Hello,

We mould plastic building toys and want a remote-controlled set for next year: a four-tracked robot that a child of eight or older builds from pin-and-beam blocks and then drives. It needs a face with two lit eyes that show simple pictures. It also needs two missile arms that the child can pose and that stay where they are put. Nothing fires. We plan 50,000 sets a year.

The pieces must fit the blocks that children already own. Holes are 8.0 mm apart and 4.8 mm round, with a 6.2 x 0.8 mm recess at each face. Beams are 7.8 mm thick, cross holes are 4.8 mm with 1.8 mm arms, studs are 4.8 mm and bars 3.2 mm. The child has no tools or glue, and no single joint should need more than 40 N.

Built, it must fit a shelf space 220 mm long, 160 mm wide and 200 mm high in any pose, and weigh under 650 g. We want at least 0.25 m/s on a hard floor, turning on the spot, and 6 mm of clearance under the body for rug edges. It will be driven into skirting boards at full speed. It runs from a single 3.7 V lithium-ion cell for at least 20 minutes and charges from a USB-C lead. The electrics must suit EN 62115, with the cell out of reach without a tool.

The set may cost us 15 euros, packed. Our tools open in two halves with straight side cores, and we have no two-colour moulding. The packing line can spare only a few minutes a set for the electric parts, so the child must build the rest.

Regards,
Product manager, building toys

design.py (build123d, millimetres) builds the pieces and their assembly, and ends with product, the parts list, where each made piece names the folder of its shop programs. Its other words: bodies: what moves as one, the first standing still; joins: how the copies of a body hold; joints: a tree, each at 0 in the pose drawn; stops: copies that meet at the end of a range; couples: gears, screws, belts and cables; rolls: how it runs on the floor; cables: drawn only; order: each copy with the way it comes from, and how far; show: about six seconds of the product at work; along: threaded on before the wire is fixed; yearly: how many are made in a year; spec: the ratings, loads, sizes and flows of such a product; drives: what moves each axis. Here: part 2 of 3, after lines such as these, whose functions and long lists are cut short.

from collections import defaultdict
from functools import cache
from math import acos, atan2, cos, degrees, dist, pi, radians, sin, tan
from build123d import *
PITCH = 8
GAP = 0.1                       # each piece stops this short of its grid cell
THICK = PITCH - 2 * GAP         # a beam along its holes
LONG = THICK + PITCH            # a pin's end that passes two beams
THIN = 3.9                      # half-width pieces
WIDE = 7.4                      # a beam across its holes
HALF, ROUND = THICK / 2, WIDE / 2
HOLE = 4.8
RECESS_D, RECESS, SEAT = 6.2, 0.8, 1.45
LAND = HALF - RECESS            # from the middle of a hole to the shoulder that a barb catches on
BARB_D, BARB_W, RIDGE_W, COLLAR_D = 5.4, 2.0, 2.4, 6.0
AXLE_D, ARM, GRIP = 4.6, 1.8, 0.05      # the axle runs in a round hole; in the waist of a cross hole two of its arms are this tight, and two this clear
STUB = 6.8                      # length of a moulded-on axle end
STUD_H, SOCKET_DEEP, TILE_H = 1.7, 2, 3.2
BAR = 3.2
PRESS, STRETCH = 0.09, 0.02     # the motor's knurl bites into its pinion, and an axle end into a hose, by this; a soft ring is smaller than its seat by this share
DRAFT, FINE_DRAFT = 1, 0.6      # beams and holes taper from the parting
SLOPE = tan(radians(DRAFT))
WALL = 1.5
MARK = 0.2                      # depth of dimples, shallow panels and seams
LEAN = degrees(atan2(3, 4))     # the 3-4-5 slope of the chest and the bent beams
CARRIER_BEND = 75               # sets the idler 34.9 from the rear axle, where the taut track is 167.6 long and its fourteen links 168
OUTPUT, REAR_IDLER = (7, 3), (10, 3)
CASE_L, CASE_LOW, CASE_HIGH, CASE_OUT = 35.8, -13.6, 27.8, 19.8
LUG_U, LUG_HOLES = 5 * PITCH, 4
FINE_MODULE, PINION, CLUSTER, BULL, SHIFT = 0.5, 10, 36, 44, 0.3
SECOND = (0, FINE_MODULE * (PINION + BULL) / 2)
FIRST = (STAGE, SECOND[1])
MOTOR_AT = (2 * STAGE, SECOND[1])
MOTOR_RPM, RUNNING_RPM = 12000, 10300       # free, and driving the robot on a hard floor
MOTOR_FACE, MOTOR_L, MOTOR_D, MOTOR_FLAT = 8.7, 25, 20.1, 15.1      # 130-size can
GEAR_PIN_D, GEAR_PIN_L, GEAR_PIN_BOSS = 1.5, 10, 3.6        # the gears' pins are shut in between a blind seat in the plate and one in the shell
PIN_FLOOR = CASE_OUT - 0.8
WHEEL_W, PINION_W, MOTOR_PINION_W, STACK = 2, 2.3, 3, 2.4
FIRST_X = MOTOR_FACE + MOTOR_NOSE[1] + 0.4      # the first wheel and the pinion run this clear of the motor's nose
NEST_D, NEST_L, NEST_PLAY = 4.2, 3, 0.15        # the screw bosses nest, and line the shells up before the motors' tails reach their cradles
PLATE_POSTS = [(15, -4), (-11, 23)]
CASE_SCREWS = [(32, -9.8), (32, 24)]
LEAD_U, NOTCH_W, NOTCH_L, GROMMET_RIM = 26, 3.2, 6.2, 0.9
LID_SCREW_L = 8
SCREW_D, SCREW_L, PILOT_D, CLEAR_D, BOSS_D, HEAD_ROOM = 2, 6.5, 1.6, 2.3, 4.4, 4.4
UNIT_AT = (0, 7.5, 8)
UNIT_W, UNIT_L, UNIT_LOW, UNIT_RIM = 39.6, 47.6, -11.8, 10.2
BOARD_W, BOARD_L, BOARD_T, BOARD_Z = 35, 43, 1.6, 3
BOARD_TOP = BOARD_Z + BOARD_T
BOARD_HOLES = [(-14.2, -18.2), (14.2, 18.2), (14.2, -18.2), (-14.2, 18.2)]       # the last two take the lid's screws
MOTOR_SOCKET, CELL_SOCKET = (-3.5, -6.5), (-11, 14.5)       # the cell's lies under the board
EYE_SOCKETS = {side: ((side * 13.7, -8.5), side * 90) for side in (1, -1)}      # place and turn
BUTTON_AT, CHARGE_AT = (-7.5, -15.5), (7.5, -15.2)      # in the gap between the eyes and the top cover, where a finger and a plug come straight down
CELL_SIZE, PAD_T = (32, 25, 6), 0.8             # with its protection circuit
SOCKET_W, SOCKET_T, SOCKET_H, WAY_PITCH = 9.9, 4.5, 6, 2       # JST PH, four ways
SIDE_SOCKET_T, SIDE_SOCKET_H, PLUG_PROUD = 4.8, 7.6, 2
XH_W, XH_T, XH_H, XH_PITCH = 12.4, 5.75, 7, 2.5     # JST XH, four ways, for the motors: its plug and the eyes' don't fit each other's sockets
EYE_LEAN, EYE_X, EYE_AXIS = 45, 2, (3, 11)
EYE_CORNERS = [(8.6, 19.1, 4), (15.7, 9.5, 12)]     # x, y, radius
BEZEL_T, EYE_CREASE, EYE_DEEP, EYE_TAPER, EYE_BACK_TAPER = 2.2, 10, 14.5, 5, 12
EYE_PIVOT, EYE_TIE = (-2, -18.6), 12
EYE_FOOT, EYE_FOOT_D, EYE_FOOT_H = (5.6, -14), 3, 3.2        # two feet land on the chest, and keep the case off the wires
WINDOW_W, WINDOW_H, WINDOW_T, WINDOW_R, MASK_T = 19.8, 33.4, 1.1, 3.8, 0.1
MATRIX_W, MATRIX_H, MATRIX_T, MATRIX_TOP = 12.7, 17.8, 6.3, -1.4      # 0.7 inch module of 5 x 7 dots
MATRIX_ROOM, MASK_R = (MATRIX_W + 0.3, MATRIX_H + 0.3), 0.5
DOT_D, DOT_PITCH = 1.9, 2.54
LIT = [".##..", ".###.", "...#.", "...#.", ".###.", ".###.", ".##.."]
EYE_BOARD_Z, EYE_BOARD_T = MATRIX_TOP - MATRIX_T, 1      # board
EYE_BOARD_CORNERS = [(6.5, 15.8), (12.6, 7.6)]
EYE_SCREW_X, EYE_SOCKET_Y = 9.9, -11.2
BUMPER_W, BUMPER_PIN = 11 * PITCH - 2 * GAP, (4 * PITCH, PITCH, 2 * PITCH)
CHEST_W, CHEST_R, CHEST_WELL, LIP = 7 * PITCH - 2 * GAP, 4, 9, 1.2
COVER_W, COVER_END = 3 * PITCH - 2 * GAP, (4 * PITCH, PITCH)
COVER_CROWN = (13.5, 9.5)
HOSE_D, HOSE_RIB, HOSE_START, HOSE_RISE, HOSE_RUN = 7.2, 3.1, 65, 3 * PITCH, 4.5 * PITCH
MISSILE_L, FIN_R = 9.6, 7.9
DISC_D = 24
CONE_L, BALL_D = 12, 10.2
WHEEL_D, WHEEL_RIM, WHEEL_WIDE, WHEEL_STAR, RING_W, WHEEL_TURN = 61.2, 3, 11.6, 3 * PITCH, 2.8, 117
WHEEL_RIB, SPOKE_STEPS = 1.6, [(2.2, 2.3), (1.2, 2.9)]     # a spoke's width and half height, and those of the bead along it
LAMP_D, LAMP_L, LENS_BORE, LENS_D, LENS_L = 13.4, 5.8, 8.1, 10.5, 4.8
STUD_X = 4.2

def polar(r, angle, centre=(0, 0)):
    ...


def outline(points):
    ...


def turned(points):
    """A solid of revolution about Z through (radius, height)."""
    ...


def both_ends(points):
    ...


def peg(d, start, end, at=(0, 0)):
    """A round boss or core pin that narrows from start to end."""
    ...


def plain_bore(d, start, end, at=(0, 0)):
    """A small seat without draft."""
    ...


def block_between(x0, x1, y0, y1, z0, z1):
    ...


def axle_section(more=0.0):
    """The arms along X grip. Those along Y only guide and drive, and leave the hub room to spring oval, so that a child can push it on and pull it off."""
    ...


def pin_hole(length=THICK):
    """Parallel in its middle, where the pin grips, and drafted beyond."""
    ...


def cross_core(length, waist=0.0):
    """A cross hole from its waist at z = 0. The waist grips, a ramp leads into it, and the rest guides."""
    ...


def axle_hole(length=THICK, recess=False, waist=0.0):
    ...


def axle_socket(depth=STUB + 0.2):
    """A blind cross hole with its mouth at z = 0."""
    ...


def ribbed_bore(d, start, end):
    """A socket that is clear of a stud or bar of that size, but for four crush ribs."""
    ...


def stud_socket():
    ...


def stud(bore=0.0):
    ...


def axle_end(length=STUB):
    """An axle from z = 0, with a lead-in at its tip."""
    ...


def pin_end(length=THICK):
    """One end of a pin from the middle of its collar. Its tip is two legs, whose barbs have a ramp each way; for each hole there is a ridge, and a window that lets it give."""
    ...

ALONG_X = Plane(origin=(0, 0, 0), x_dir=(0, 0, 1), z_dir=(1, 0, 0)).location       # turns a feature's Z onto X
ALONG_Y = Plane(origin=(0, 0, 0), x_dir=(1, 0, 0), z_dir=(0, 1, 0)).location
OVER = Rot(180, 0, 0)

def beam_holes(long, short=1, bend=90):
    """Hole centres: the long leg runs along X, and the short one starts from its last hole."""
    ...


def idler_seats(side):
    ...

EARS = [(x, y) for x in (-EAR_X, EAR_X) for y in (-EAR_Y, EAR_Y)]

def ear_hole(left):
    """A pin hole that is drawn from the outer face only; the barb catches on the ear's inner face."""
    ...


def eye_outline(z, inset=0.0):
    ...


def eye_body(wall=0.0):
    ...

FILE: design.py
def make_eye_bezel():
    with BuildPart() as bezel:
        loft([eye_outline(-BEZEL_T), eye_outline(-0.7, 0.05), eye_outline(-0.2, 0.3), eye_outline(0, 0.8)], ruled=True)
        extrude(eye_outline(-BEZEL_T, WALL + 0.3), -1)                  # spigot that locates it in the case
        extrude(eye_outline(-BEZEL_T, WALL + 1.4), -1, mode=Mode.SUBTRACT)
        add(block_between(-SOCKET_W / 2 - 0.3, SOCKET_W / 2 + 0.3, -20, EYE_SOCKET_Y, -2 * BEZEL_T, -BEZEL_T), mode=Mode.SUBTRACT)
        with BuildSketch():
            RectangleRounded(WINDOW_W + 0.2, WINDOW_H + 0.2, WINDOW_R + 0.1)
        extrude(amount=-WINDOW_T - MASK_T, mode=Mode.SUBTRACT)
        Box(*MATRIX_ROOM, 2 * PITCH, mode=Mode.SUBTRACT)
        for at in ((EYE_SCREW_X, 0), (-EYE_SCREW_X, 0)):
            add(peg(BOSS_D, -BEZEL_T, EYE_BOARD_Z, at))
            add(peg(PILOT_D, EYE_BOARD_Z, -BEZEL_T - 0.4, at), mode=Mode.SUBTRACT)
    return bezel.part


def make_eye_window():
    with BuildPart() as window:
        with BuildSketch():
            RectangleRounded(WINDOW_W, WINDOW_H, WINDOW_R)
        extrude(amount=-WINDOW_T)
    return window.part


def make_eye_mask():
    """Black foil, sticky on both sides: it holds the window and hides all but the matrix."""
    with BuildPart() as mask:
        with BuildSketch():
            RectangleRounded(WINDOW_W, WINDOW_H, WINDOW_R)
            RectangleRounded(*MATRIX_ROOM, MASK_R, mode=Mode.SUBTRACT)
        extrude(amount=MASK_T)
    return mask.part


def eye_notch():
    """Where the socket passes the wall."""
    with BuildPart() as notch:
        with BuildSketch(Plane.XZ.offset(EYE_CORNERS[0][1])):
            with Locations((0, (EYE_BOARD_Z - BEZEL_T) / 2)):
                Trapezoid(SOCKET_W + 0.7, -EYE_BOARD_Z - BEZEL_T + 0.4, 90 - DRAFT, rotation=180)
        extrude(amount=3, both=True)
    return notch.part


def lug_pocket(more=0.0):       # cores out the lug
    y, z = EYE_PIVOT
    return peg(4.2 + more, -EYE_CREASE, z - ROUND + WALL - more, (0, y + EYE_TIE / 2))


def make_eye_case():
    y, z = EYE_PIVOT
    under = EYE_BOARD_Z - EYE_BOARD_T
    with BuildPart() as case:
        add(eye_body())
        with BuildSketch(Plane.XY.offset(-EYE_DEEP)):                   # lug for the tilt axle and the tie axle
            with Locations((0, y + EYE_TIE / 2)):
                Rectangle(THICK + 0.1, EYE_TIE + WIDE + 0.4)
        extrude(amount=z - ROUND + EYE_DEEP, taper=FINE_DRAFT)
        fillet(case.edges().group_by(Axis.Z)[0].filter_by(Axis.X), ROUND - 0.1)
        add([Pos(0, at, z) * ALONG_X * axle_hole() for at in (y, y + EYE_TIE)], mode=Mode.SUBTRACT)
        add([peg(EYE_FOOT_D, GAP - EYE_DEEP, -EYE_DEEP - EYE_FOOT_H, (side * EYE_FOOT[0], EYE_FOOT[1])) for side in (1, -1)])
        add([eye_body(WALL), lug_pocket()], mode=Mode.SUBTRACT)
        for at in ((EYE_SCREW_X, 0), (-EYE_SCREW_X, 0)):
            add(peg(HEAD_ROOM + 2.2, WALL - EYE_DEEP, under, at))
            add([peg(HEAD_ROOM, -EYE_DEEP, under - 1.2, at), peg(CLEAR_D, under - 1.2, under, at)], mode=Mode.SUBTRACT)
        add(eye_notch(), mode=Mode.SUBTRACT)
    return case.part


def eye_board_corners():
    (x0, y0), (x1, y1) = EYE_BOARD_CORNERS
    upper = [(x1, y1), (x0, y0), (-x0, y0), (-x1, y1)]
    return [*upper, *[(-x, -y) for x, y in upper]]


def make_eye_board():
    with BuildPart() as board:
        with BuildSketch():
            Polygon(*eye_board_corners(), align=None)
            with Locations((EYE_SCREW_X, 0), (-EYE_SCREW_X, 0)):
                Circle(1.1, mode=Mode.SUBTRACT)
        extrude(amount=EYE_BOARD_T)
    return board.part


def dots(marks):
    return [((column - 2) * DOT_PITCH, (3 - row) * DOT_PITCH, MATRIX_T) for row, line in enumerate(LIT) for column, mark in enumerate(line) if mark in marks]


def make_matrix():
    with BuildPart() as matrix:
        add(block_between(-MATRIX_W / 2, MATRIX_W / 2, -MATRIX_H / 2, MATRIX_H / 2, 0, MATRIX_T))
        add(block_between(-5.8, 5.8, -8.3, 8.3, 0, MATRIX_T - 1), mode=Mode.SUBTRACT)
        with Locations(*dots("#")):
            Cylinder(DOT_D / 2, 2, mode=Mode.SUBTRACT)
        with Locations(*dots(".")):
            Cylinder(DOT_D / 2, 0.2, mode=Mode.SUBTRACT)
    return matrix.part


def make_matrix_light():
    """The resin of the bought matrix, with the dots that are lit."""
    with BuildPart() as light:
        add(block_between(-5.8, 5.8, -8.3, 8.3, 2, MATRIX_T - 1))
        with Locations(*dots("#")):
            Cylinder(DOT_D / 2, 1, align=(Align.CENTER, Align.CENTER, Align.MAX))
    return light.part


# ---------------------------------------------------------------- panels: X across, drawn as they stand
def bumper_section(inside=False):
    """Seen from the side, from the axis of the lower row of holes."""
    _, y, z = BUMPER_PIN
    with BuildSketch(Plane.YZ) as sketch:
        with BuildLine():
            if inside:
                ThreePointArc((-2.8, LAND), (-0.6, 11), (7, z + 2.3))
                Polyline((7, z + 2.3), (2 * PITCH, z + 2.6), (2 * PITCH, LAND - 0.3), (-2.8, LAND))
            else:
                ThreePointArc((-2.2, -HALF), (-3.5, -2.9), (-4, -1))
                ThreePointArc((-4, -1), (-1.8, 11.8), (6.6, z + 3.7))
                Polyline((6.6, z + 3.7), (y + HALF, z + HALF), (y + HALF, z - HALF), (HALF, HALF), (HALF, -HALF), (-2.2, -HALF))
        make_face()
    return sketch.sketch


BUMPER_SEATS = [n * 2 * PITCH for n in range(-2, 3)]


def bumper_room():
    x, y, z = BUMPER_PIN
    with BuildPart() as room:
        extrude(bumper_section(True), BUMPER_W / 2, both=True)
        extrude(outline([(BUMPER_W / 2 - 2.8, -4), (BUMPER_W / 2 - 2.4, 2 * PITCH), (2.4 - BUMPER_W / 2, 2 * PITCH), (2.8 - BUMPER_W / 2, -4)]), 3 * PITCH, mode=Mode.INTERSECT)
    return room.part


def bumper_pockets():
    with BuildPart() as pockets:
        for x in BUMPER_SEATS[:-1]:
            with BuildSketch(Plane.XZ.offset(2.5)):
                with Locations((x + PITCH, 1)):
                    Rectangle(PITCH, 6.8)
            extrude(amount=-PITCH, taper=-DRAFT)
    return pockets.solids()


def bumper_seat():
    return OVER * ear_hole(True) & block_between(-PITCH, PITCH, -PITCH, PITCH, -PITCH, LAND + 0.02)


def keyhole(side):
    """The recess round a pin, and the small window under it."""
    x, y, z = BUMPER_PIN
    with BuildPart() as recess:
        with BuildSketch(Plane.XZ.offset(HALF - y)):
            with Locations((side * x, z)):
                Circle(4)
                Rectangle(3.6, 5.1, align=(Align.CENTER, Align.MAX))
        extrude(amount=PITCH, taper=-DRAFT)
        with BuildSketch(Plane.XZ.offset(HALF - y)):
            with Locations((side * x, z - 4.4)):
                Rectangle(3.6, 1.4)
        extrude(amount=-2.8)
    return recess.part


def bumper_end(side):
    """The sunk end face and its blind hole."""
    with BuildPart() as end:
        with BuildSketch(Plane.YZ.offset(side * BUMPER_W / 2)):
            Polygon((-2.2, 3.8), (2.6, 3.8), (2.6, 4.4), (10.6, 12.6), (10.6, 18.2), (7, 18.2), (0, 11.4), align=None)
        extrude(amount=1.2, both=True)
        add(Pos(side * BUMPER_W / 2, 0) * Rot(0, side * 90, 0) * turned([(0, -6), (HOLE / 2, -6), (HOLE / 2 + 0.1, -RECESS), (2.9, -RECESS), (2.9, 1), (0, 1)]))
    return end.part


def make_bumper():
    x, y, z = BUMPER_PIN
    with BuildPart() as bumper:
        extrude(bumper_section(), BUMPER_W / 2, both=True)
        add([bumper_room(), *bumper_pockets()], mode=Mode.SUBTRACT)
        for side in (1, -1):
            with BuildSketch(Plane.XZ.offset(-y - HALF)):               # boss behind the keyhole recess
                with Locations((side * x, z - 2)):
                    RectangleRounded(10.6, 10.6, 3)
            boss = extrude(amount=2 * PITCH, taper=-DRAFT, mode=Mode.PRIVATE)
            add(boss & extrude(bumper_section(), BUMPER_W / 2, both=True, mode=Mode.PRIVATE))
            add(Pos(side * x, y, z) * ALONG_Y * peg(PITCH + 0.8, HALF, -HALF / 2))      # its crown stands proud of the top
            add([keyhole(side), Pos(side * x, y, z) * ALONG_Y * pin_hole(), bumper_end(side)], mode=Mode.SUBTRACT)
            add(Pos(side * (x + 4.5), 0) * block_between(-0.55, 0.55, -PITCH, -2.2, -PITCH, -0.8), mode=Mode.SUBTRACT)      # slit in the lower edge
        add([plain_bore(THICK - 2 * GAP, -HALF, -1, (x, 0)) for x in BUMPER_SEATS])       # round feet
        add([Pos(x, 0) * bumper_seat() for x in BUMPER_SEATS], mode=Mode.SUBTRACT)
    return bumper.part


CHEST_END = polar(2 * PITCH, LEAN)


def chest_section(inside=False):
    r = CHEST_R - 1.2 * inside
    with BuildSketch(Plane.YZ) as sketch:
        with Locations(polar(PITCH, LEAN)):
            SlotCenterToCenter(2 * PITCH, 2 * r, rotation=LEAN)
        if inside:
            y, z = CHEST_END
            Polygon((-r, 0), (-r, -LIP), (-PITCH, -LIP), (-PITCH, -PITCH), (y + PITCH, -PITCH), (y + PITCH, z - LIP), (y + r, z - LIP), (y + r, z), CHEST_END, align=None)
    return sketch.sketch


def chest_room():
    reach = CHEST_W / 2 - HALF - LAND
    with BuildPart() as room:
        extrude(chest_section(True), reach + 1, both=True)
        extrude(Plane.XZ * outline([(reach + 0.25, -PITCH), (reach - 0.15, 15), (0.15 - reach, 15), (-reach - 0.25, -PITCH)]), 3 * PITCH, both=True, mode=Mode.INTERSECT)
    return room.part


def chest_well(side):
    return peg(CHEST_WELL, 2 * PITCH, HALF - 0.4, (side * 2 * PITCH, 0))


def chest_slots(side):
    """A slot each side of a pin's boss in the lower edge, and a window in the back of its well."""
    slots = [block_between(x - 0.55, x + 0.55, -PITCH, -2.6, -PITCH, 1) for x in (-4.3, 4.3)]
    return [Pos(side * 2 * PITCH, 0) * slot for slot in (*slots, block_between(-1.8, 1.8, 3.9, 6.5, -GAP, 5))]


def make_chest():
    with BuildPart() as chest:
        extrude(chest_section(), CHEST_W / 2, both=True)
        add(chest_room(), mode=Mode.SUBTRACT)
        for side in (1, -1):
            at = (side * 2 * PITCH, 0)
            add(peg(PITCH + 0.3, 0, -HALF, at))
            add(peg(PITCH + 0.3, 0, HALF - 0.4, at))
            add(peg(CHEST_WELL + 2.2, 1.5 * PITCH, BARB_D / 2 + GAP, at) & extrude(chest_section(), CHEST_W / 2, both=True, mode=Mode.PRIVATE))      # the well's wall ends above the side pin's barb
            add([Pos(*at) * pin_hole(), chest_well(side), *chest_slots(side)], mode=Mode.SUBTRACT)
            add([Pos(side * (CHEST_W / 2 - HALF), *polar(n * PITCH, LEAN)) * ALONG_X * ear_hole(side > 0) for n in range(3)], mode=Mode.SUBTRACT)
    return chest.part


def cover_section(inset=0.0, skirt=0.0):
    """The crown of the top cover, from its front hole to its upper rear one, closed below."""
    r, (y, z) = CHEST_R - 0.1 - inset, COVER_END
    with BuildSketch() as sketch:
        with BuildLine():
            ThreePointArc((-r, 0), polar(r, 150), polar(r, 120))
            ThreePointArc(polar(r, 120), (COVER_CROWN[0], COVER_CROWN[1] - inset), (y, z + r))
            ThreePointArc((y, z + r), polar(r, 45, COVER_END), (y + r, z))
            if skirt:
                Polyline((y + r, z), (y + r + SLOPE * z, -LIP), (y + PITCH, -LIP), (y + PITCH, -skirt), (-PITCH, -skirt), (-PITCH, -LIP), (-r, -LIP), (-r, 0))
            else:
                Line((y + r, z), (y + r + SLOPE * z, 0))
                ThreePointArc((y + r + SLOPE * z, 0), polar(r, -45, (y + SLOPE * z, 0)), (y + SLOPE * z, -r))
                Line((y + SLOPE * z, -r), (0, -r))
                ThreePointArc((0, -r), polar(r, -135), (-r, 0))
        make_face()
    return sketch.sketch


def make_cover_beam():
    y, z = COVER_END
    with BuildPart() as beam:
        loft([Pos(0, 0, end * HALF) * cover_section(abs(end) * SLOPE * HALF) for end in (-1, 0, 1)], ruled=True)
        window = outline([(4.4, -2), (19.6, -2), (19.6, 2.5), (22, 4.4), (27.4, 4.4), (27.4, 9.6), (20, 8.8), (13.5, 7.2), (8, 5), (4.4, 3)])
        extrude(window, HALF + GAP, both=True, taper=-DRAFT, mode=Mode.SUBTRACT)
        add([Pos(*at) * pin_hole() for at in ((0, 0), (y - PITCH, 0), (y, 0), COVER_END)], mode=Mode.SUBTRACT)
    return beam.part


def cover_room():
    reach = COVER_W / 2 - WALL
    with BuildPart() as room:
        extrude(Plane.YZ * cover_section(1.2, PITCH), reach + 1, both=True)
        extrude(Plane.XZ * outline([(reach + 0.2, -PITCH), (reach - 0.2, 15), (0.2 - reach, 15), (-reach - 0.2, -PITCH)]), 5 * PITCH, both=True, mode=Mode.INTERSECT)
    return room.part


def make_cover():
    inner = COVER_W / 2 - HALF - LAND
    with BuildPart() as cover:
        whole = extrude(Plane.YZ * cover_section(), COVER_W / 2, both=True)
        add(cover_room(), mode=Mode.SUBTRACT)
        for side in (1, -1):
            for y, z in ((0, 0), COVER_END):
                with BuildSketch(Plane.YZ.offset(side * inner)):        # boss that hangs from the crown
                    with Locations((y, z)):
                        Circle(ROUND)
                    Polygon((y - ROUND, z), (y + ROUND, z), (y + ROUND + 0.15, z + PITCH), (y - ROUND - 0.15, z + PITCH), align=None)
                add(extrude(amount=side * PITCH, mode=Mode.PRIVATE) & whole)
                add(Pos(side * (COVER_W / 2 - HALF), y, z) * ALONG_X * ear_hole(side > 0), mode=Mode.SUBTRACT)
        add(peg(PITCH + 0.4, PITCH, -HALF) & whole)
        add([pin_hole(), peg(RECESS_D + 0.2, PITCH, HALF)], mode=Mode.SUBTRACT)
    return cover.part


def make_nose_plate():
    """Hangs under the two dark blocks; its cheeks carry the claws' shaft, its deck the orange studs."""
    floor, cheek, deck = -PITCH / 2 - GAP, 1.5 * PITCH - GAP, 2.1
    with BuildPart() as plate:
        with BuildSketch(Plane.XY.offset(floor)):
            with Locations((0, -PITCH)):
                SlotCenterToCenter(4 * PITCH, WIDE)
            with Locations((0, -PITCH / 2)):
                Rectangle(2 * cheek, PITCH + WIDE)
        extrude(amount=-2.8)
        with BuildSketch(Plane.XY.offset(floor)):
            with Locations((cheek - 1.6, -PITCH / 2), (1.6 - cheek, -PITCH / 2)):
                Rectangle(3.2, PITCH + WIDE)
        extrude(amount=ROUND - floor, taper=DRAFT)
        fillet(plate.edges().group_by(Axis.Z)[-1].filter_by(Axis.Y), 1)
        with BuildSketch(Plane.XY.offset(floor)):
            Rectangle(2 * cheek - 2, WIDE)
        extrude(amount=deck - floor, taper=DRAFT)
        add(nose_pocket(), mode=Mode.SUBTRACT)
        add([Pos(x, 0, deck) * stud() for x in (STUD_X, -STUD_X)])
        add([cheek_hole(side) for side in (1, -1)], mode=Mode.SUBTRACT)
        add([Pos(side * 2 * PITCH, -PITCH, floor) * axle_hole(6) for side in (1, -1)], mode=Mode.SUBTRACT)
    return plate.part


def cheek_hole(side):
    return Pos(side * (PITCH + 0.6), -PITCH) * Rot(0, 0, 90 - 90 * side) * ALONG_X * cross_core(3.5, 0.8)


def nose_pocket():
    with BuildPart() as pocket:
        with BuildSketch(Plane.XY.offset(0.6)):
            Rectangle(17.4, 4.2)
        extrude(amount=-PITCH, taper=-DRAFT)
    return pocket.part


CLAW_HEAD, CLAW_W = [(0.5, 10.6), (3.3, 9.3), (9.3, 14), (5.4, 19.3), (-0.9, 15.1)], 5.4


def make_claw():
    with BuildPart() as claw:
        with BuildSketch():
            Circle(3.6)
            Polygon((-3.5, 0.8), (1.8, 2.8), (2.6, 11), (-0.4, 13.6), align=None)
        extrude(amount=THIN / 2, both=True)
        head = outline(CLAW_HEAD)
        extrude(head, CLAW_W / 2, both=True, taper=DRAFT)
        for end in (1, -1):
            with BuildSketch(Plane.XY.offset(end * CLAW_W / 2)):        # the head and the stem are sunk on both sides
                add(head)
                offset(amount=-1.1, kind=Kind.INTERSECTION)
            extrude(amount=1.1, both=True, mode=Mode.SUBTRACT)
            with BuildSketch(Plane.XY.offset(end * THIN / 2)):
                Polygon((-1.7, 3.9), (0.8, 3.9), (1.1, 8.8), (-0.4, 9.4), align=None)
            extrude(amount=0.7, both=True, mode=Mode.SUBTRACT)
            add(peg(1.2, end * CLAW_W / 2, end * 0.7, (4, 14.3)), mode=Mode.SUBTRACT)
        add(axle_hole(THIN), mode=Mode.SUBTRACT)
    return claw.part


def make_lamp_bracket():
    with BuildPart() as bracket:
        add([Pos(x, 0) * turned(both_ends([(0, HALF), (4.05, HALF), (4.05, HALF - 1.2), (3.45, HALF - 1.7)])) for x in (-PITCH, PITCH)])
        with BuildSketch(Plane.XZ):
            Circle(ROUND + 0.1)
        extrude(amount=HALF, both=True, taper=DRAFT)
        with BuildSketch(Plane.XZ):
            Rectangle(1.5 * PITCH, 4)
        extrude(amount=1.6, both=True)
        add([ALONG_Y * pin_hole(), *[Pos(x, 0) * pin_hole() for x in (-PITCH, PITCH)]], mode=Mode.SUBTRACT)
        with BuildSketch(Plane.XZ):                                     # slits through which the pins show
            with Locations((-PITCH, 0), (PITCH, 0)):
                SlotOverall(4, 1.2, rotation=90)
        extrude(amount=PITCH, mode=Mode.SUBTRACT)
    return bracket.part


def make_lamp():
    r = LAMP_D / 2
    with BuildPart() as lamp:
        add(turned([(0, -HALF), (4.05, -HALF), (4.15, LAMP_L - HALF - 1.3), (r - 1.3, LAMP_L - HALF - 1.3), (r - 1.2, -HALF), (r, -HALF), (r - 0.1, LAMP_L - HALF - 0.4),
                    (r - 0.5, LAMP_L - HALF), (0, LAMP_L - HALF)]))
        add(pin_hole(), mode=Mode.SUBTRACT)
    return lamp.part


def make_lens():
    """Its floor is the end of the lamp's pin hole, so that the pin's barbs hold both."""
    bore, floor = LENS_BORE / 2, THICK - LAMP_L
    with BuildPart() as lens:
        add(turned([(HOLE / 2, 0), (LENS_D / 2, 0), (LENS_D / 2 - 0.1, LENS_L), (bore + 0.1, LENS_L), (bore, floor), (RECESS_D / 2, floor), (RECESS_D / 2, floor - RECESS), (HOLE / 2, floor - RECESS)]))
        with BuildSketch():
            with PolarLocations(LENS_D / 2, 10):
                Rectangle(1.6, 1.2)
        extrude(amount=LENS_L - 0.8, taper=3 * DRAFT)
    return lens.part


FENDER_UNDER, FENDER_FOLD, FENDER_DROOP = 2.6, 3.6, 0.42
FENDER_ROWS = [(-27, -0.8, 0, 4.6, 1.2), (-23, -3.6, 0, 5.0, 3.9), (-14, -3.6, 0.6, 5.0, 7.2), (-8, -3.6, 1, 5.6, 9.6), (-4.2, -3.6, 1, 4.4, 10.8)]      # along, inner edge, ridge x and z, outer edge


def fender_section(y, inner, ridge, top, outer):
    fold = min(FENDER_FOLD, outer - 0.3)
    edge = FENDER_UNDER - FENDER_DROOP * (outer - fold)
    return Plane.XZ.offset(-y) * outline([(inner, FENDER_UNDER), (fold, FENDER_UNDER), (outer, edge), (outer, edge + 1.3), (ridge, top), (inner, FENDER_UNDER + 1.2)])


def make_fender(side=1):
    """The left one, from the axis of the hub that it plugs on."""
    with BuildPart() as fender:
        loft([fender_section(*row) for row in FENDER_ROWS], ruled=True)
        with BuildSketch(Plane.XZ.offset(-FENDER_ROWS[-1][0])):
            Circle(3.5)
            Polygon((-3.5, 0), (3.5, 0), (3.56, FENDER_UNDER + 0.5), (-3.56, FENDER_UNDER + 0.5), align=None)
        extrude(amount=1.5 * PITCH - 2)
        with BuildSketch(Plane.YZ):
            with Locations((-2 * PITCH, 0)):
                Circle(3.6)
            Polygon((-2 * PITCH - 3.6, 0), (3.6 - 2 * PITCH, 0), (3.7 - 2 * PITCH, FENDER_UNDER + 1), (-3.7 - 2 * PITCH, FENDER_UNDER + 1), align=None)
        extrude(amount=3.55, both=True)
        add([Pos(0, -PITCH / 2 - GAP) * ALONG_Y * axle_socket(), Pos(-3.55, -2 * PITCH) * Rot(0, 0, 180) * ALONG_X * axle_socket(7.1)], mode=Mode.SUBTRACT)
        add(peg(1.4, FENDER_UNDER + 3, FENDER_UNDER + 1.8, (-0.6, -19)), mode=Mode.SUBTRACT)
        if side < 0:
            mirror(about=Plane.YZ, mode=Mode.REPLACE)
    return fender.part


def mudguard_section(under=False):
    top = 2.9 if under else 4.0
    with BuildSketch(Plane.XZ) as sketch:
        with BuildLine():
            Line((-HALF - 1, top), (4.5, top))
            ThreePointArc((4.5, top), (9, top - 0.7), (14, top - 2.9))
            Polyline((14, top - 2.9), (14, -PITCH), (-HALF - 1, -PITCH), (-HALF - 1, top))
        make_face()
    return sketch.sketch


def guard_hole():
    return ear_hole(False) & block_between(-PITCH, PITCH, -PITCH, PITCH, -PITCH, LAND)


def make_mudguard(side=1):
    """The left one, from its front pin hole; its axle end carries the arm's rest."""
    with BuildPart() as guard:
        extrude(mudguard_section(), 3 * PITCH, both=True)
        extrude(mudguard_section(True), 3 * PITCH, both=True, mode=Mode.SUBTRACT)
        extrude(outline([(-HALF, -ROUND), (12.6, -ROUND), (5, 14.5), (2, 16.4), (-HALF, 16.4)]), PITCH, both=True, mode=Mode.INTERSECT)
        with BuildSketch(Plane.YZ.offset(-HALF)):
            with Locations((PITCH / 2, 0)):
                SlotCenterToCenter(PITCH, 7.2)
            Polygon((-3.6, 0), (PITCH + 3.6, 0), (PITCH + 3.67, 3.7), (-3.67, 3.7), align=None)
        boss = extrude(amount=PITCH, mode=Mode.PRIVATE)
        add(boss & extrude(Plane.XZ * outline([(-HALF, -HALF), (LAND - 0.18, -HALF), (LAND - 0.04, HALF), (-HALF, HALF)]), 2 * PITCH, both=True, mode=Mode.PRIVATE))
        add([Pos(0, n * PITCH) * ALONG_X * guard_hole() for n in (0, 1)], mode=Mode.SUBTRACT)
        extrude(Pos(0, PITCH, PITCH / 2) * axle_section(0.14), STUB, taper=FINE_DRAFT)
        if side < 0:
            mirror(about=Plane.YZ, mode=Mode.REPLACE)
    return guard.part


WING_L, WING_IN, WING_OUT, WING_T = 66, -12, 4.6, 1.9
WING_RIDGES, WING_LUG = (19.5, 55), (-2 * PITCH, 6.5 * PITCH)


def make_wing(side=1):
    """The left one, from the root of its axle end."""
    with BuildPart() as wing:
        extrude(outline([(WING_IN, GAP), (WING_OUT - 1, GAP), (WING_OUT + 0.6, WING_L), (WING_OUT - 4, WING_L), (WING_IN, WING_L - 5)]), WING_T)
        extrude(outline([(WING_OUT - 2.6, GAP), (WING_OUT - 1, GAP), (WING_OUT + 0.6, WING_L), (WING_OUT - 1, WING_L)]), -0.9)
        for y in WING_RIDGES:                                           # two fins, highest at the body
            root = outline([(y - 8.5, WING_T - 0.2), (y + 4, WING_T - 0.2), (y + 0.6, WING_T + 2.6), (y, WING_T + 2.6)])
            tip = outline([(y + 6.4, WING_T - 0.2), (y + 7.6, WING_T - 0.2), (y + 7.3, WING_T + 0.1), (y + 7, WING_T + 0.1)])
            loft([Plane.YZ.offset(WING_IN) * root, Plane.YZ.offset(WING_OUT - 1.5) * tip], ruled=True)
        with BuildSketch(Plane.XZ.offset(-GAP)):
            Circle(2.6)
        extrude(amount=-2)
        add(Pos(0, GAP) * Rot(0, 0, 180) * ALONG_Y * axle_end())
        with BuildSketch(Plane.XZ.offset(-WING_LUG[1])):                # lug on the long axle
            with Locations((WING_LUG[0], 0)):
                Circle(3.6)
            Polygon((WING_LUG[0], 0), (WING_IN + 1, 0), (WING_IN + 1, WING_T), (WING_LUG[0], WING_T), align=None)
        extrude(amount=THIN / 2, both=True)
        add(Pos(*WING_LUG) * ALONG_Y * axle_hole(THIN), mode=Mode.SUBTRACT)
        if side < 0:
            mirror(about=Plane.YZ, mode=Mode.REPLACE)
    return wing.part


HORN_ROWS = [(GAP, 0, 3.6, 3.4, -3.2), (5, 0.6, 4.5, 4.9, -3.6), (12, 1, 4.2, 4.0, -3.2), (23, 1.7, 2.6, 2.3, -2.0), (34, 2.4, 0.9, 1.0, -0.8)]     # along, outward, half width, top, bottom


def horn_pocket(side=1):        # cored out from below
    edge = [(3.5, 0.4, 1.2), (12, 1, 1.2), (21, 1.6, 0.6)]
    with BuildPart() as pocket:
        extrude(Pos(0, 0, 1) * outline([*[(x, side * y - w) for x, y, w in edge], *[(x, side * y + w) for x, y, w in reversed(edge)]]), -6, taper=-DRAFT)
    return pocket.part


def make_horn(side=1):
    with BuildPart() as horn:
        loft([Plane.YZ.offset(x) * Pos(side * y, 0) * outline([(w, 0), (0.3 * w, top), (-0.3 * w, top), (-w, 0), (-0.65 * w, low), (0.65 * w, low)]) for x, y, w, top, low in HORN_ROWS])
        add(horn_pocket(side), mode=Mode.SUBTRACT)
        add(Pos(GAP, 0) * Rot(0, 0, 180) * ALONG_X * axle_end())
    return horn.part


# ---------------------------------------------------------------- ornaments, along Z
def make_missile():
    with BuildPart() as missile:
        add(peg(7, 0, MISSILE_L))
        for a in range(0, 360, 90):
            fin = [(0, FIN_R, 0.9), (2.4, FIN_R - 0.05, 0.85), (MISSILE_L - 0.3, 3.8, 0.7)]
            loft([Rot(0, 0, a) * Pos(0, 0, z) * outline([(3, -t), (r, -t), (r, t), (3, t)]) for z, r, t in fin], ruled=True)
        add([*stud_socket(), peg(4.4, SOCKET_DEEP, MISSILE_L - 1.2)], mode=Mode.SUBTRACT)
        add(Pos(0, 0, MISSILE_L) * stud())
    return missile.part


def make_tile():
    with BuildPart() as tile:
        add(turned([(0, 0), (HALF, 0), (HALF - 0.05, TILE_H - 0.25), (HALF - 0.3, TILE_H), (0, TILE_H)]))
        add(stud_socket(), mode=Mode.SUBTRACT)
    return tile.part


def make_pulley():
    r = DISC_D / 2
    with BuildPart() as pulley:
        add(turned(both_ends([(0, THIN / 2), (3.5, THIN / 2), (3.6, 1.3), (r - 1.2, 1.3), (r - 1, THIN / 2), (r, THIN / 2), (r, 1.05), (r - 1.2, 0.3)])))
        with PolarLocations(PITCH - 0.3, 6):
            Cylinder(HOLE / 2, PITCH, mode=Mode.SUBTRACT)
        add([block_between(-PITCH / 2, PITCH / 2, -0.5, 0.5, z, z + 1) for z in (1.3, -2.3)], mode=Mode.SUBTRACT)       # slit across the hub
        add(axle_hole(THIN), mode=Mode.SUBTRACT)
    return pulley.part


MAST_AXLE, MAST_BAR, MAST_FOOT = 2 * PITCH - 2 * GAP, 22.5, 2.5 * PITCH - GAP
BEACON_D, BEACON_NECK, BEACON_H = 7, 3.6, 11


def make_mast_foot():
    with BuildPart() as foot:
        with BuildSketch():
            Circle(ROUND)
        extrude(amount=MAST_FOOT / 2, both=True, taper=DRAFT)
        add([Pos(0, 0, MAST_FOOT / 2) * axle_socket(MAST_AXLE - THIN + GAP), OVER * Pos(0, 0, MAST_FOOT / 2) * axle_socket()], mode=Mode.SUBTRACT)
    return foot.part


def make_beacon():
    r = BEACON_D / 2
    with BuildPart() as beacon:
        add(OVER * axle_end())
        add(turned([(0, 0), (HOLE / 2, 0), (HOLE / 2, BEACON_NECK), (r - 0.4, BEACON_NECK + 0.1), (r, BEACON_NECK + 0.6), (r, BEACON_H - 1.4), (r - 1.4, BEACON_H), (0, BEACON_H)]))
        add(peg(4, BEACON_H, BEACON_NECK + 1.5), mode=Mode.SUBTRACT)
    return beacon.part


def make_mast():
    with BuildPart() as mast:
        add(OVER * axle_end(MAST_AXLE))
        add(turned([(0, 0), (BAR / 2, 0), (BAR / 2, MAST_BAR - 0.3), (BAR / 2 - 0.3, MAST_BAR), (0, MAST_BAR)]))
    return mast.part


def make_cone():
    """It slides on the mast, as the collar does; the ball holds both down."""
    with BuildPart() as cone:
        add(turned([(0, 0), (3.2, 0), (3.2, 1.8), (ROUND, 1.8), (2.6, CONE_L), (0, CONE_L)]))
        add([peg(BAR + 0.35, end, CONE_L / 2) for end in (0, CONE_L)], mode=Mode.SUBTRACT)
    return cone.part


def make_collar():
    with BuildPart() as collar:
        add(turned(both_ends([(0, THIN / 2), (3.5, THIN / 2), (3.8, 1.6), (3.8, 0.9), (3.1, 0.25)])))
        add([peg(BAR + 0.2, end * THIN / 2, 0) for end in (1, -1)], mode=Mode.SUBTRACT)
    return collar.part


def make_ball():
    seat = BALL_D / 2 - 0.5
    with BuildPart() as ball:
        with Locations((0, 0, seat)):
            Sphere(BALL_D / 2)
        split(bisect_by=Plane.XY)
        add([peg(BAR + 0.44, 0, 5.2), ribbed_bore(BAR, 5.2, 7)], mode=Mode.SUBTRACT)
    return ball.part


def make_post():
    with BuildPart() as post:
        add(OVER * pin_end())
        add(turned([(1.42, 0), (2.8, 0), (2.8, 12.4), (2.6, 12.7), (BAR / 2, 12.7)]))
    return post.part


KNOB_CORNERS = (Rot(0, 0, 0), OVER, Rot(0, 0, 180), Rot(0, 180, 0))


def knob_panel(reach=DISC_D):
    """The panels over the holes are shallower than the others, and their ends run along X"""
    r = DISC_D / 2
    return block_between(0, reach, polar(r, 37)[1], polar(r, 53)[1], -2.3, 2.3) - plain_bore(2 * (r - MARK), -HALF, HALF)

def make_knob():
    r = DISC_D / 2
    with BuildPart() as knob:
        with BuildSketch():
            Circle(r)
            with PolarLocations(r + 5.4, 8, 22.5):
                Circle(6, mode=Mode.SUBTRACT)
        extrude(amount=HALF, both=True, taper=DRAFT)
        for end in (1, -1):
            with BuildSketch(Plane.XY.offset(end * 0.8)):
                Circle(r - 1.7)
                with Locations((0, 0), *[polar(PITCH, a) for a in range(45, 360, 90)]):
                    Circle(4.1, mode=Mode.SUBTRACT)
                Rectangle(2 * r, 2, rotation=45, mode=Mode.SUBTRACT)
                Rectangle(2 * r, 2, rotation=-45, mode=Mode.SUBTRACT)
            extrude(amount=end * HALF, taper=-DRAFT, mode=Mode.SUBTRACT)
        add([Pos(*polar(PITCH, a)) * pin_hole() for a in (135, 315)], mode=Mode.SUBTRACT)
        add([Pos(*at) * Rot(0, 0, 45) * axle_hole() for at in ((0, 0), polar(PITCH, 45), polar(PITCH, 225))], mode=Mode.SUBTRACT)
        with PolarLocations(r, 4):                                      # sunk panels round the rim
            Box(1.1, 4, 4.6, mode=Mode.SUBTRACT)
        add([turn * knob_panel() for turn in KNOB_CORNERS], mode=Mode.SUBTRACT)
    return knob.part


def make_wheel():
    r, end, inner = WHEEL_D / 2, WHEEL_WIDE / 2, WHEEL_D / 2 - WHEEL_RIM
    with BuildPart() as wheel:
        half = [(inner + 0.2, end), (r - SLOPE * RING_W, end), (r, end - RING_W), (r + 0.5, end - RING_W), (r + 0.55, 0.7), (r + WHEEL_RIB, 0.6)]      # a seat for each ring, and a rib between two grooves
        add(turned([(inner, 0), *both_ends(half)]))
        for a in range(0, 360, 60):                                     # a six-pointed star of spokes
            for hand in (1, -1):
                foot, tip = Vector(polar(10, a + hand * 30)), Vector(polar(inner + 0.6, a + hand * 2))
                for wide, high in SPOKE_STEPS:
                    with BuildSketch():
                        with Locations((foot + tip) / 2):
                            Rectangle((tip - foot).length + 1, wide, rotation=degrees(atan2((tip - foot).Y, (tip - foot).X)))
                    extrude(amount=high, both=True, taper=DRAFT)
        add(turned(both_ends([(0, HALF), (ROUND, HALF), (ROUND + 0.1, 1.2), (10.8, 1.2)])))
        bosses = [polar(WHEEL_STAR, a) for a in range(0, 360, 120)]
        add([peg(WIDE + 0.4, 0, side * HALF, at) for at in bosses for side in (1, -1)])
        add([axle_hole(), *[Pos(*at) * pin_hole() for at in bosses]], mode=Mode.SUBTRACT)
    return wheel.part


def make_rim_ring():
    r = WHEEL_D / 2
    with BuildPart() as ring:
        add(turned(both_ends([(r * (1 - STRETCH), RING_W / 2), (r + 1.2, RING_W / 2), (r + 1.8, 0.9), (r + 2, 0)])))
    return ring.part


def make_hose():
    """As it is bent, from the axis of the hub at its lower end."""
    start, knee = polar(PITCH / 2 + GAP, HOSE_START), HOSE_RISE / sin(radians(HOSE_START))
    with BuildPart() as hose:
        with BuildLine() as path:
            FilletPolyline(start, polar(knee, HOSE_START), (HOSE_RUN - GAP, HOSE_RISE), radius=24)
        line = path.wire()
        across = lambda mm: Plane(line @ (mm / line.length), z_dir=line % (mm / line.length))
        with BuildSketch(across(0)):
            Circle(2.9)
        sweep(path=line)
        rib = turned(both_ends([(0, 1.15), (3, 1.15), (HOSE_D / 2, 0.6)]))
        add([across(1.6 + n * HOSE_RIB) * rib for n in range(int(line.length / HOSE_RIB))])
        with BuildSketch(across(0)):
            Circle((AXLE_D - PRESS) / 2)
        sweep(path=line, mode=Mode.SUBTRACT)
    return hose.part


# ---------------------------------------------------------------- the kit: what each piece is, and where others plug into it
COLOURS = {"white": "#ecebe8 plastic", "blue": "#0f3fc4 plastic", "red": "#c4161a plastic", "orange": "#ff8a00 plastic", "black": "#1b1b1c plastic", "dark": "#55575a plastic",
           "grey": "#9c9c9a plastic", "navy": "#252938 plastic", "silver": "silver paint", "rust": "#e0400a plastic", "cyan": "#55eeff plastic", "smoke": "#202020 clear", "ruby": "#ee0808 plastic"}
POM = "acetal (POM)"
pieces, ports = {}, {}


def moulded(name, colours, connections=(), material="ABS"):
    """One mould, shot in one colour or in several."""
    for colour in colours.split():
        full = f"{name} {colour}" if " " in colours else name
        pieces[full] = {"folder": name.lower().replace(" ", "_").replace(".", "_"), "material": material, "finish": COLOURS.get(colour, colour)}
        ports[full] = list(connections)


def bought(name, sold_as, **more):
    pieces[name], ports[name] = {"bought": sold_as, **more}, []


def female(kind, *points):
    return [(kind, Vector(*p), None) for p in points]


def male(kind, start, end, along=(0, 0, 1), at=(0, 0, 0)):
    return [(kind, Vector(*at) + Vector(*along) * start, Vector(*at) + Vector(*along) * end)]


def pin_ports(length):
    return male("ridge" if length > THICK else "pin", 0, length)


def beam_ports(long, short=1, bend=90, crosses=()):
    return [port for n, p in enumerate(beam_holes(long, short, bend)) for port in female("cross" if n in crosses else "hole", p)]


def block_ports(pattern):
    return [port for n, kind in enumerate(pattern) for port in female("hole" if kind in "oO" else "cross", (n * PITCH, 0))]


BEAMS = {"Beam 2": ((2,), "dark"), "Beam 3": ((3,), "white dark"), "Beam 4": ((4,), "black"), "Beam 6": ((6,), "dark"), "Beam 7": ((7,), "white dark"), "Beam 9": ((9,), "white blue"),
         "Beam 11": ((11,), "white dark"), "Beam 15": ((15,), "white"), "Axle beam 2": ((2, 1, 90, (0, 1)), "blue"), "Axle beam 3": ((3, 1, 90, (0, 1, 2)), "white"),
         "Angle 2x3": ((3, 2), "dark"), "Axle angle 2x7": ((7, 2, 90, (7,)), "white"), "Angle 2x4": ((4, 2), "white"), "Angle 2x5": ((5, 2), "dark"), "Angle 3x5": ((5, 3), "dark"),
         "Angle 2x7": ((7, 2), "white"), "Axle angle 2x5": ((5, 2, CARRIER_BEND, (3, 5)), "dark"), "Angle 5x6": ((6, 5), "dark"),
         "Axle beam 11": ((11, 1, 90, (10,)), "white"), "Bent beam": ((3, 3, 90 - LEAN, (0,)), "white")}
BLOCKS = {"Short block": (("+O", True), "white"), "Nose block": (("+Oo",), "navy"), "Axle block": (("+oX",), "white blue"), "Centre block": (("OoO", True), "white dark")}
AXLES = {"Axle 1.5": (1.5, "black"), "Axle 2": (2, "white"), "Axle 3": (3, "grey"), "Axle 5": (5, "grey"), "Axle 6": (6, "black"), "Axle 9": (9, "grey")}
PINS = {"Pin": (THICK, "black blue grey"), "Long pin": (LONG, "blue black")}
for name, (sizes, colours) in BEAMS.items():
    moulded(name, colours, beam_ports(*sizes))
for name, (sizes, colours) in BLOCKS.items():
    moulded(name, colours, block_ports(sizes[0]))
for name, (holes, colours) in AXLES.items():
    moulded(name, colours, male("axle", -holes * PITCH / 2, holes * PITCH / 2), POM)
for name, (long, colours) in PINS.items():
    moulded(name, colours, male("pin", -THICK, 0) + pin_ports(long), POM)
MIDDLE, X, Y = (0, 0, 0), (1, 0, 0), (0, 1, 0)
moulded("Axle pin", "blue", male("pin", -THICK, 0) + male("axle", 0, STUB), POM)
moulded("Long axle pin", "grey", male("pin", -THICK, 0) + male("axle", 0, LONG), POM)
moulded("Stud pin", "grey", male("pin", -THICK, 0) + male("stud", 0, STUD_H), POM)
moulded("Idler pin", "grey", male("pin", -THICK, 0), POM)
moulded("Stop pin", "white", pin_ports(LONG), POM)
moulded("Pivot", "grey", male("axle", -THICK, 0), POM)
moulded("Arm brake", "black", female("hole", (PITCH, 0)), "TPE")
moulded("Eye brake", "black", female("hole", (PITCH, 0)), "TPE")
moulded("Stop axle", "white", male("axle", -1.5 * PITCH, 1.5 * PITCH), POM)
moulded("Sleeve", "white", female("hole", MIDDLE))
moulded("Bush", "grey", female("cross", MIDDLE))
moulded("Bright bush", "silver", female("cross", MIDDLE))
moulded("Half bush", "grey", female("cross", MIDDLE))
moulded("Joiner", "dark", female("cross", (0, 0, 4), (0, 0, -4)))
moulded("Fluted joiner", "white", female("cross", (0, 0, 4), (0, 0, -4)))
moulded("Hub", "white dark", female("hole", MIDDLE) + male("axle", PITCH / 2, PITCH / 2 + STUB, X), POM)
moulded("Double hub", "white blue", female("hole", MIDDLE) + male("axle", -PITCH / 2 - STUB, PITCH / 2 + STUB, X), POM)
moulded("Pin hub", "black", female("hole", MIDDLE) + male("pin", PITCH / 2, PITCH / 2 + THICK, X), POM)
moulded("Connector", "white", female("hole", MIDDLE) + female("cross", (PITCH, 0), (-PITCH, 0)))
moulded("Corner block", "white", female("hole", MIDDLE, (PITCH, 0), (PITCH, PITCH), (PITCH, 2 * PITCH)))
moulded("Elbow", "white", female("cross", (PITCH, 0), (0, -PITCH)))
moulded("Track link", "black", material=POM)
moulded("Sprocket", "black", female("cross", MIDDLE))
moulded("Track idler", "black")
moulded("Gear 24", "dark", female("cross", MIDDLE), POM)
moulded("Gear 30", "dark", female("cross", MIDDLE), POM)
moulded("Idler gear 24", "grey", material="PA6")
moulded("Idler gear 21", "grey", material="PA6")
SHELLS = {1: "Motor shell", -1: "Right motor shell"}
for s, name in SHELLS.items():
    moulded(name, "dark", female("hole", *[(end * LUG_U, n * PITCH, PITCH) for end in (1, -1) for n in range(LUG_HOLES)], *[(*p, 2 * PITCH) for p in idler_seats(s)]))
moulded("Gear plate", "white")
moulded("Grommet", "black", material="TPE")
moulded("Pinion", "white", material=POM)
moulded("Cluster gear", "white", material=POM)
moulded("Output gear", "orange", female("cross", (0, 0, 2 * PITCH)), POM)
moulded("Unit base", "dark", female("hole", *[(x, y, n * PITCH) for x, y in EARS for n in (-1, 0, 1)]))
moulded("Unit lid", "dark")
moulded("Button", "orange", material="TPE")
moulded("Eye bezel", "dark")
moulded("Eye window", "smoke", material="PC")
pieces["Eye mask"], ports["Eye mask"] = {"folder": "eye_mask", "material": "PET", "finish": COLOURS["black"]}, []
moulded("Eye case", "black", female("cross", (0, *EYE_PIVOT), (0, EYE_PIVOT[0] + EYE_TIE, EYE_PIVOT[1])))
moulded("Bumper", "white", female("hole", *[(x, 0, 0) for x in BUMPER_SEATS], BUMPER_PIN, (-BUMPER_PIN[0], *BUMPER_PIN[1:])))
moulded("Chest", "blue", female("hole", *[p for s in (1, -1) for p in ((s * 2 * PITCH, 0, 0), (s * 3 * PITCH, 0, 0), (s * 3 * PITCH, *CHEST_END))]))
moulded("Cover", "blue", female("hole", MIDDLE, *[(s * PITCH, *p) for s in (1, -1) for p in ((0, 0), COVER_END)]))
moulded("Cover beam", "orange", female("hole", MIDDLE, (3 * PITCH, 0), (4 * PITCH, 0), COVER_END))
moulded("Nose plate", "white", female("cross", *[p for s in (1, -1) for p in ((s * 2 * PITCH, -PITCH, -5.5), (s * 10, -PITCH, 0))]) + male("stud", 2, 4, at=(STUD_X, 0, 0)) + male("stud", 2, 4, at=(-STUD_X, 0, 0)))
moulded("Claw", "white", female("cross", MIDDLE))
moulded("Lamp bracket", "white", female("hole", MIDDLE, (PITCH, 0), (-PITCH, 0)))
moulded("Lamp", "grey")
moulded("Lens", "clear", female("hole", MIDDLE), "PC")
SIDES = {1: "Left", -1: "Right"}
for s, hand in SIDES.items():
    moulded(f"{hand} fender", "blue", female("cross", (0, -PITCH, 0)))
    moulded(f"{hand} mudguard", "blue", female("hole", MIDDLE, (0, PITCH)) + male("axle", PITCH / 2, PITCH / 2 + STUB, at=(0, PITCH, 0)))
    moulded(f"{hand} wing", "blue", male("axle", -STUB, 0, Y) + female("cross", (s * WING_LUG[0], WING_LUG[1])))
    moulded(f"{hand} horn", "orange", male("axle", -STUB, 0, X), POM)
moulded("Missile", "red", female("socket", (0, 0, 1)) + male("stud", MISSILE_L, MISSILE_L + STUD_H))
moulded("Tile", "red rust dark", female("socket", (0, 0, 1)))
moulded("Pulley", "red blue", female("cross", MIDDLE))
moulded("Mast", "grey", male("axle", -MAST_AXLE, 0) + male("stud", 0, MAST_BAR), POM)
moulded("Mast foot", "grey", female("cross", (0, 0, 6), (0, 0, -6)))
moulded("Beacon", "ruby", male("axle", -STUB, 0), "PC")
moulded("Cone", "red")
moulded("Collar", "silver")
moulded("Ball", "silver", female("socket", (0, 0, 1)))
moulded("Post", "grey", male("pin", -THICK, 0), POM)
moulded("Knob", "red", female("cross", MIDDLE))
moulded("Wheel", "red", female("cross", MIDDLE) + female("hole", (WHEEL_STAR, 0)))
moulded("Rim ring", "cyan", material="TPE")
pieces["Main board"], pieces["Eye board"] = ({"folder": folder, "material": "FR4", "finish": "green"} for folder in ("main_board", "eye_board"))
ports["Main board"], ports["Eye board"] = [], []
MOTOR = f"130-size brushed DC motor 3.7 V {MOTOR_RPM} rpm, 0.13 A free, 1.5 A stalled, with knurled shaft and suppression capacitor"
bought("Motor can", MOTOR, finish="zinc steel", material="steel", grams=11)
bought("Motor rotor", MOTOR, finish="steel", material="steel", grams=6)
bought("Gear pin", f"ISO2338 {GEAR_PIN_D}x{GEAR_PIN_L}")
bought("Screw", f"TAPPING {SCREW_D}x{SCREW_L}")
bought("Lid screw", f"TAPPING {SCREW_D}x{LID_SCREW_L}")
bought("Cell", "lithium-ion pouch cell 602530, 3.7 V 400 mAh 10 C, with protection circuit (4 A) and 10 k thermistor", finish="aluminium", grams=9)
bought("Cell pad", "double-sided foam tape 20 x 28 x 0.8", finish="black foam", material="foam", grams=0.1)
bought("Switch", "tact switch 6 x 6 x 7, 12 V 50 mA, with return dome", finish="black plastic", grams=0.2)
bought("Switch stem", "tact switch 6 x 6 x 7, 12 V 50 mA, with return dome", finish="black plastic", grams=0.1)
bought("Socket", "JST PH header B4B-PH-K, 4 ways, 2 A", finish="white plastic", material="PA6", grams=0.3)
bought("Eye socket", "JST PH header S4B-PH-K, 4 ways, 2 A", finish="black plastic", material="PA6", grams=0.3)
bought("Plug", "JST PH plug PHR-4, 4 ways, 2 A", finish="white plastic", material="PA6", grams=0.2)
bought("Motor socket", "JST XH header B4B-XH-A, 4 ways, 3 A", finish="white plastic", material="PA6", grams=0.5)
bought("Motor plug", "JST XH plug XHP-4, 4 ways, 3 A", finish="white plastic", material="PA6", grams=0.3)
bought("Charge socket", "USB-C socket GT-USB-7051A, upright, 5 V 3 A", finish="steel", material="steel", grams=0.7)
bought("Cell socket", "JST PH header S3B-PH-K, 3 ways, 2 A", finish="white plastic", material="PA6", grams=0.2)
bought("Cell plug", "JST PH plug PHR-3, 3 ways, 2 A", finish="white plastic", material="PA6", grams=0.1)
MATRIX = "LED dot matrix 5 x 7, 0.7 inch, yellow, 2 V 10 mA"
bought("Matrix", MATRIX, finish="#2e2e2c plastic", grams=0.6)
bought("Matrix light", MATRIX, finish="#fff200 plastic", grams=0.9)
bought("Hose", "corrugated polyethylene hose 7 x 44", finish=COLOURS["black"], material="HDPE", grams=0.9, flexible=True)
ports["Hose"] = female("cross", polar(PITCH, HOSE_START), (HOSE_RUN - PITCH / 2, HOSE_RISE))


# ---------------------------------------------------------------- building instructions; places are counted in holes
LEFT, RIGHT, REAR, FRONT, UP, DOWN = (Vector(v) for v in ((1, 0, 0), (-1, 0, 0), (0, 1, 0), (0, -1, 0), (0, 0, 1), (0, 0, -1)))
places, body_of, joins, order = defaultdict(list), {}, [], []
named = {}      # copies that joints, gears and stops refer to


def at(x, y, z, axis=UP, along=None):
    """A place on the grid, with the piece's Z along axis and its X along along."""
    along = along if along is not None else REAR if abs(axis.Y) < 0.5 else LEFT
    return Plane(Vector(x, y, z) * PITCH, x_dir=along, z_dir=axis).location


def flat(x, y, z, along, toward):
    """The same, by the piece's X and Y."""
    return at(x, y, z, along.cross(toward), along)


def heading(angle):
    """A direction in a side view, turned from the rear toward the top."""
    return Vector(0, *polar(1, angle))


def copy_of(piece, place, body="frame"):
    places[piece].append(place)
    name = f"{piece}-{len(places[piece])}"
    body_of[name] = body
    return name


def step(steps, names, way=None, travel=10):
    steps.append({"put": names, **({"from": [round(v, 6) for v in way], "travel": travel} if way is not None else {})})


def put(steps, piece, where, way=None, travel=10, body="frame"):
    """One step: a piece at one place or at several, pushed on from a direction."""
    names = [copy_of(piece, place, body) for place in (where if isinstance(where, list) else [where])]
    step(steps, names, way, travel)
    return names if isinstance(where, list) else names[0]


def put_group(steps, name, built, way=None, travel=10):
    steps.append({"group": name, "steps": built})
    step(steps, ["@" + name], way, travel)


def side_pins(steps, piece, x, holes, point, way, body="frame"):
    """Pins across the robot, with their collars at x and their long or axle ends toward point."""
    return put(steps, piece, [at(x, y, z, point) for y, z in holes], way, 17 if "Long" in piece and point != way else 9, body)


def meshed(angle, teeth, toward, other):
    """How a gear of other teeth stands, which lies in the direction toward from one that stands at angle."""
    return toward + 180 + 180 / other + (toward - angle) * teeth / other


def shell_place(s):
    return flat(0, *OUTPUT, REAR * s, UP)


def build_motor_half(s):
    steps, plate, here, hand = [], [], shell_place(s), SIDES[s]
    inward = LEFT * -s
    second = meshed(0, BULL, 90, PINION)
    first = meshed(second, CLUSTER, 0, PINION)
    shell = put(steps, SHELLS[s], here)
    joins.extend([pin, shell, "press"] for pin in put(steps, "Gear pin", [here * Pos(*p, PIN_FLOOR - GEAR_PIN_L) for p in (FIRST, SECOND)], inward))
    named[s, "bull"] = put(steps, "Output gear", here, inward, 12, f"{hand} output")
    named[s, "second"] = put(steps, "Cluster gear", here * Pos(*SECOND, FIRST_X + STACK) * Rot(0, 0, second), inward, 12, f"{hand} second stage")
    named[s, "first"] = put(steps, "Cluster gear", here * Pos(*FIRST, FIRST_X) * Rot(0, 0, first), inward, 12, f"{hand} first stage")
    mount = put(plate, "Gear plate", here)
    motor = here * Pos(*MOTOR_AT, MOTOR_FACE)
    named[s, "can"], named[s, "rotor"] = copy_of("Motor can", motor), copy_of("Motor rotor", motor, f"{hand} rotor")
    step(plate, [named[s, "can"], named[s, "rotor"]], inward, 12)
    named[s, "pinion"] = put(plate, "Pinion", here * Pos(*MOTOR_AT, FIRST_X) * Rot(0, 0, meshed(first, CLUSTER, 0, PINION)), -inward, 10, f"{hand} rotor")
    joins.extend([[named[s, "can"], mount, "press"], [named[s, "pinion"], named[s, "rotor"], "press"]])
    put_group(steps, f"{hand} motor", plate, inward, 20)
    put(steps, "Screw", [here * Pos(*p, MOTOR_FACE) * OVER for p in PLATE_POSTS], inward)
    return steps


GROMMET = at(0, *OUTPUT, UP, REAR) * Pos(-LEAD_U, 0, CASE_HIGH - WALL / 2)


def build_motor_module():
    steps = []
    put_group(steps, "left case half", build_motor_half(1))
    put(steps, "Grommet", GROMMET, RIGHT)
    put_group(steps, "right case half", build_motor_half(-1), RIGHT, 40)
    for s in SIDES:
        put(steps, "Screw", [shell_place(s) * Pos(*p, NEST_L + WALL) for p in CASE_SCREWS], LEFT * s, 26)
    return steps


UNIT = at(*UNIT_AT, UP, LEFT)
MOTOR_PLUG = UNIT * Pos(*MOTOR_SOCKET, BOARD_TOP + XH_H)
UNIT_PLUGS = {side: UNIT * Pos(*place, BOARD_TOP + SOCKET_H) * Rot(0, 0, turn) for side, (place, turn) in EYE_SOCKETS.items()}
CELL_PLUG = UNIT * Pos(*CELL_SOCKET, BOARD_Z - SIDE_SOCKET_T / 2) * Rot(90, 0, 180)


def build_control_unit():
    steps, board, stalks = [], [], []
    base = put(steps, "Unit base", UNIT)
    pad = put(steps, "Cell pad", UNIT * Pos(0, 0, UNIT_LOW + WALL), UP, 25)
    cell = put(steps, "Cell", UNIT * Pos(0, 0, UNIT_LOW + WALL + PAD_T), UP, 25)
    pcb = put(board, "Main board", UNIT * Pos(0, 0, BOARD_Z))
    named["sockets"] = put(board, "Socket", [plug * Pos(0, 0, -SOCKET_H) for plug in UNIT_PLUGS.values()], UP)
    named["motor socket"] = put(board, "Motor socket", MOTOR_PLUG * Pos(0, 0, -XH_H), UP)
    charge = put(board, "Charge socket", UNIT * Pos(*CHARGE_AT, BOARD_TOP) * Rot(0, 0, 90), UP)
    switch = UNIT * Pos(*BUTTON_AT, BOARD_TOP)
    named["switch"], named["stem"] = copy_of("Switch", switch), copy_of("Switch stem", switch, "button")
    step(board, [named["switch"], named["stem"]], UP)
    named["button"] = put(board, "Button", switch, UP, body="button")
    under = put(board, "Cell socket", CELL_PLUG, DOWN)
    joins.extend([[under, pcb, "solder"], [put(board, "Cell plug", CELL_PLUG * Pos(0, 0, SIDE_SOCKET_H), FRONT), under, "press"]])
    put_group(steps, "main board", board, UP, 15)
    put(steps, "Screw", [UNIT * Pos(*p, BOARD_TOP) for p in BOARD_HOLES[:2]], UP, 15)
    put(steps, "Unit lid", UNIT, UP)
    put(steps, "Lid screw", [UNIT * Pos(*p, BOARD_TOP + 1) for p in BOARD_HOLES[2:]], UP, 15)
    # The pad sticks by its own adhesive, and the plugs hold by their friction locks: glue and press
    joins.extend([[pad, base, "glue"], [cell, pad, "glue"], [named["switch"], pcb, "solder"], [named["button"], named["stem"], "press"]])
    joins.extend([socket, pcb, "solder"] for socket in (*named["sockets"], named["motor socket"], charge))
    named["eye brake"] = put(stalks, "Eye brake", at(0, *EYE_AXIS, LEFT))      # stalks for the eyes
    side_pins(stalks, "Long pin blue", 0.5, [(4, 11)], RIGHT, LEFT)
    for s in SIDES:
        named[s, "stalk"] = put(stalks, "Angle 2x5", flat(s, 4, 7, UP, FRONT), LEFT * s)
    put_group(steps, "eye stalks", stalks, FRONT)
    for s in SIDES:
        side_pins(steps, "Long pin blue", s * 2.5, [(4, 7), (4, 8)], LEFT * -s, LEFT * s)
        put(steps, "Sleeve", at(s * 3, 4, 8, LEFT), LEFT * s)
    return steps
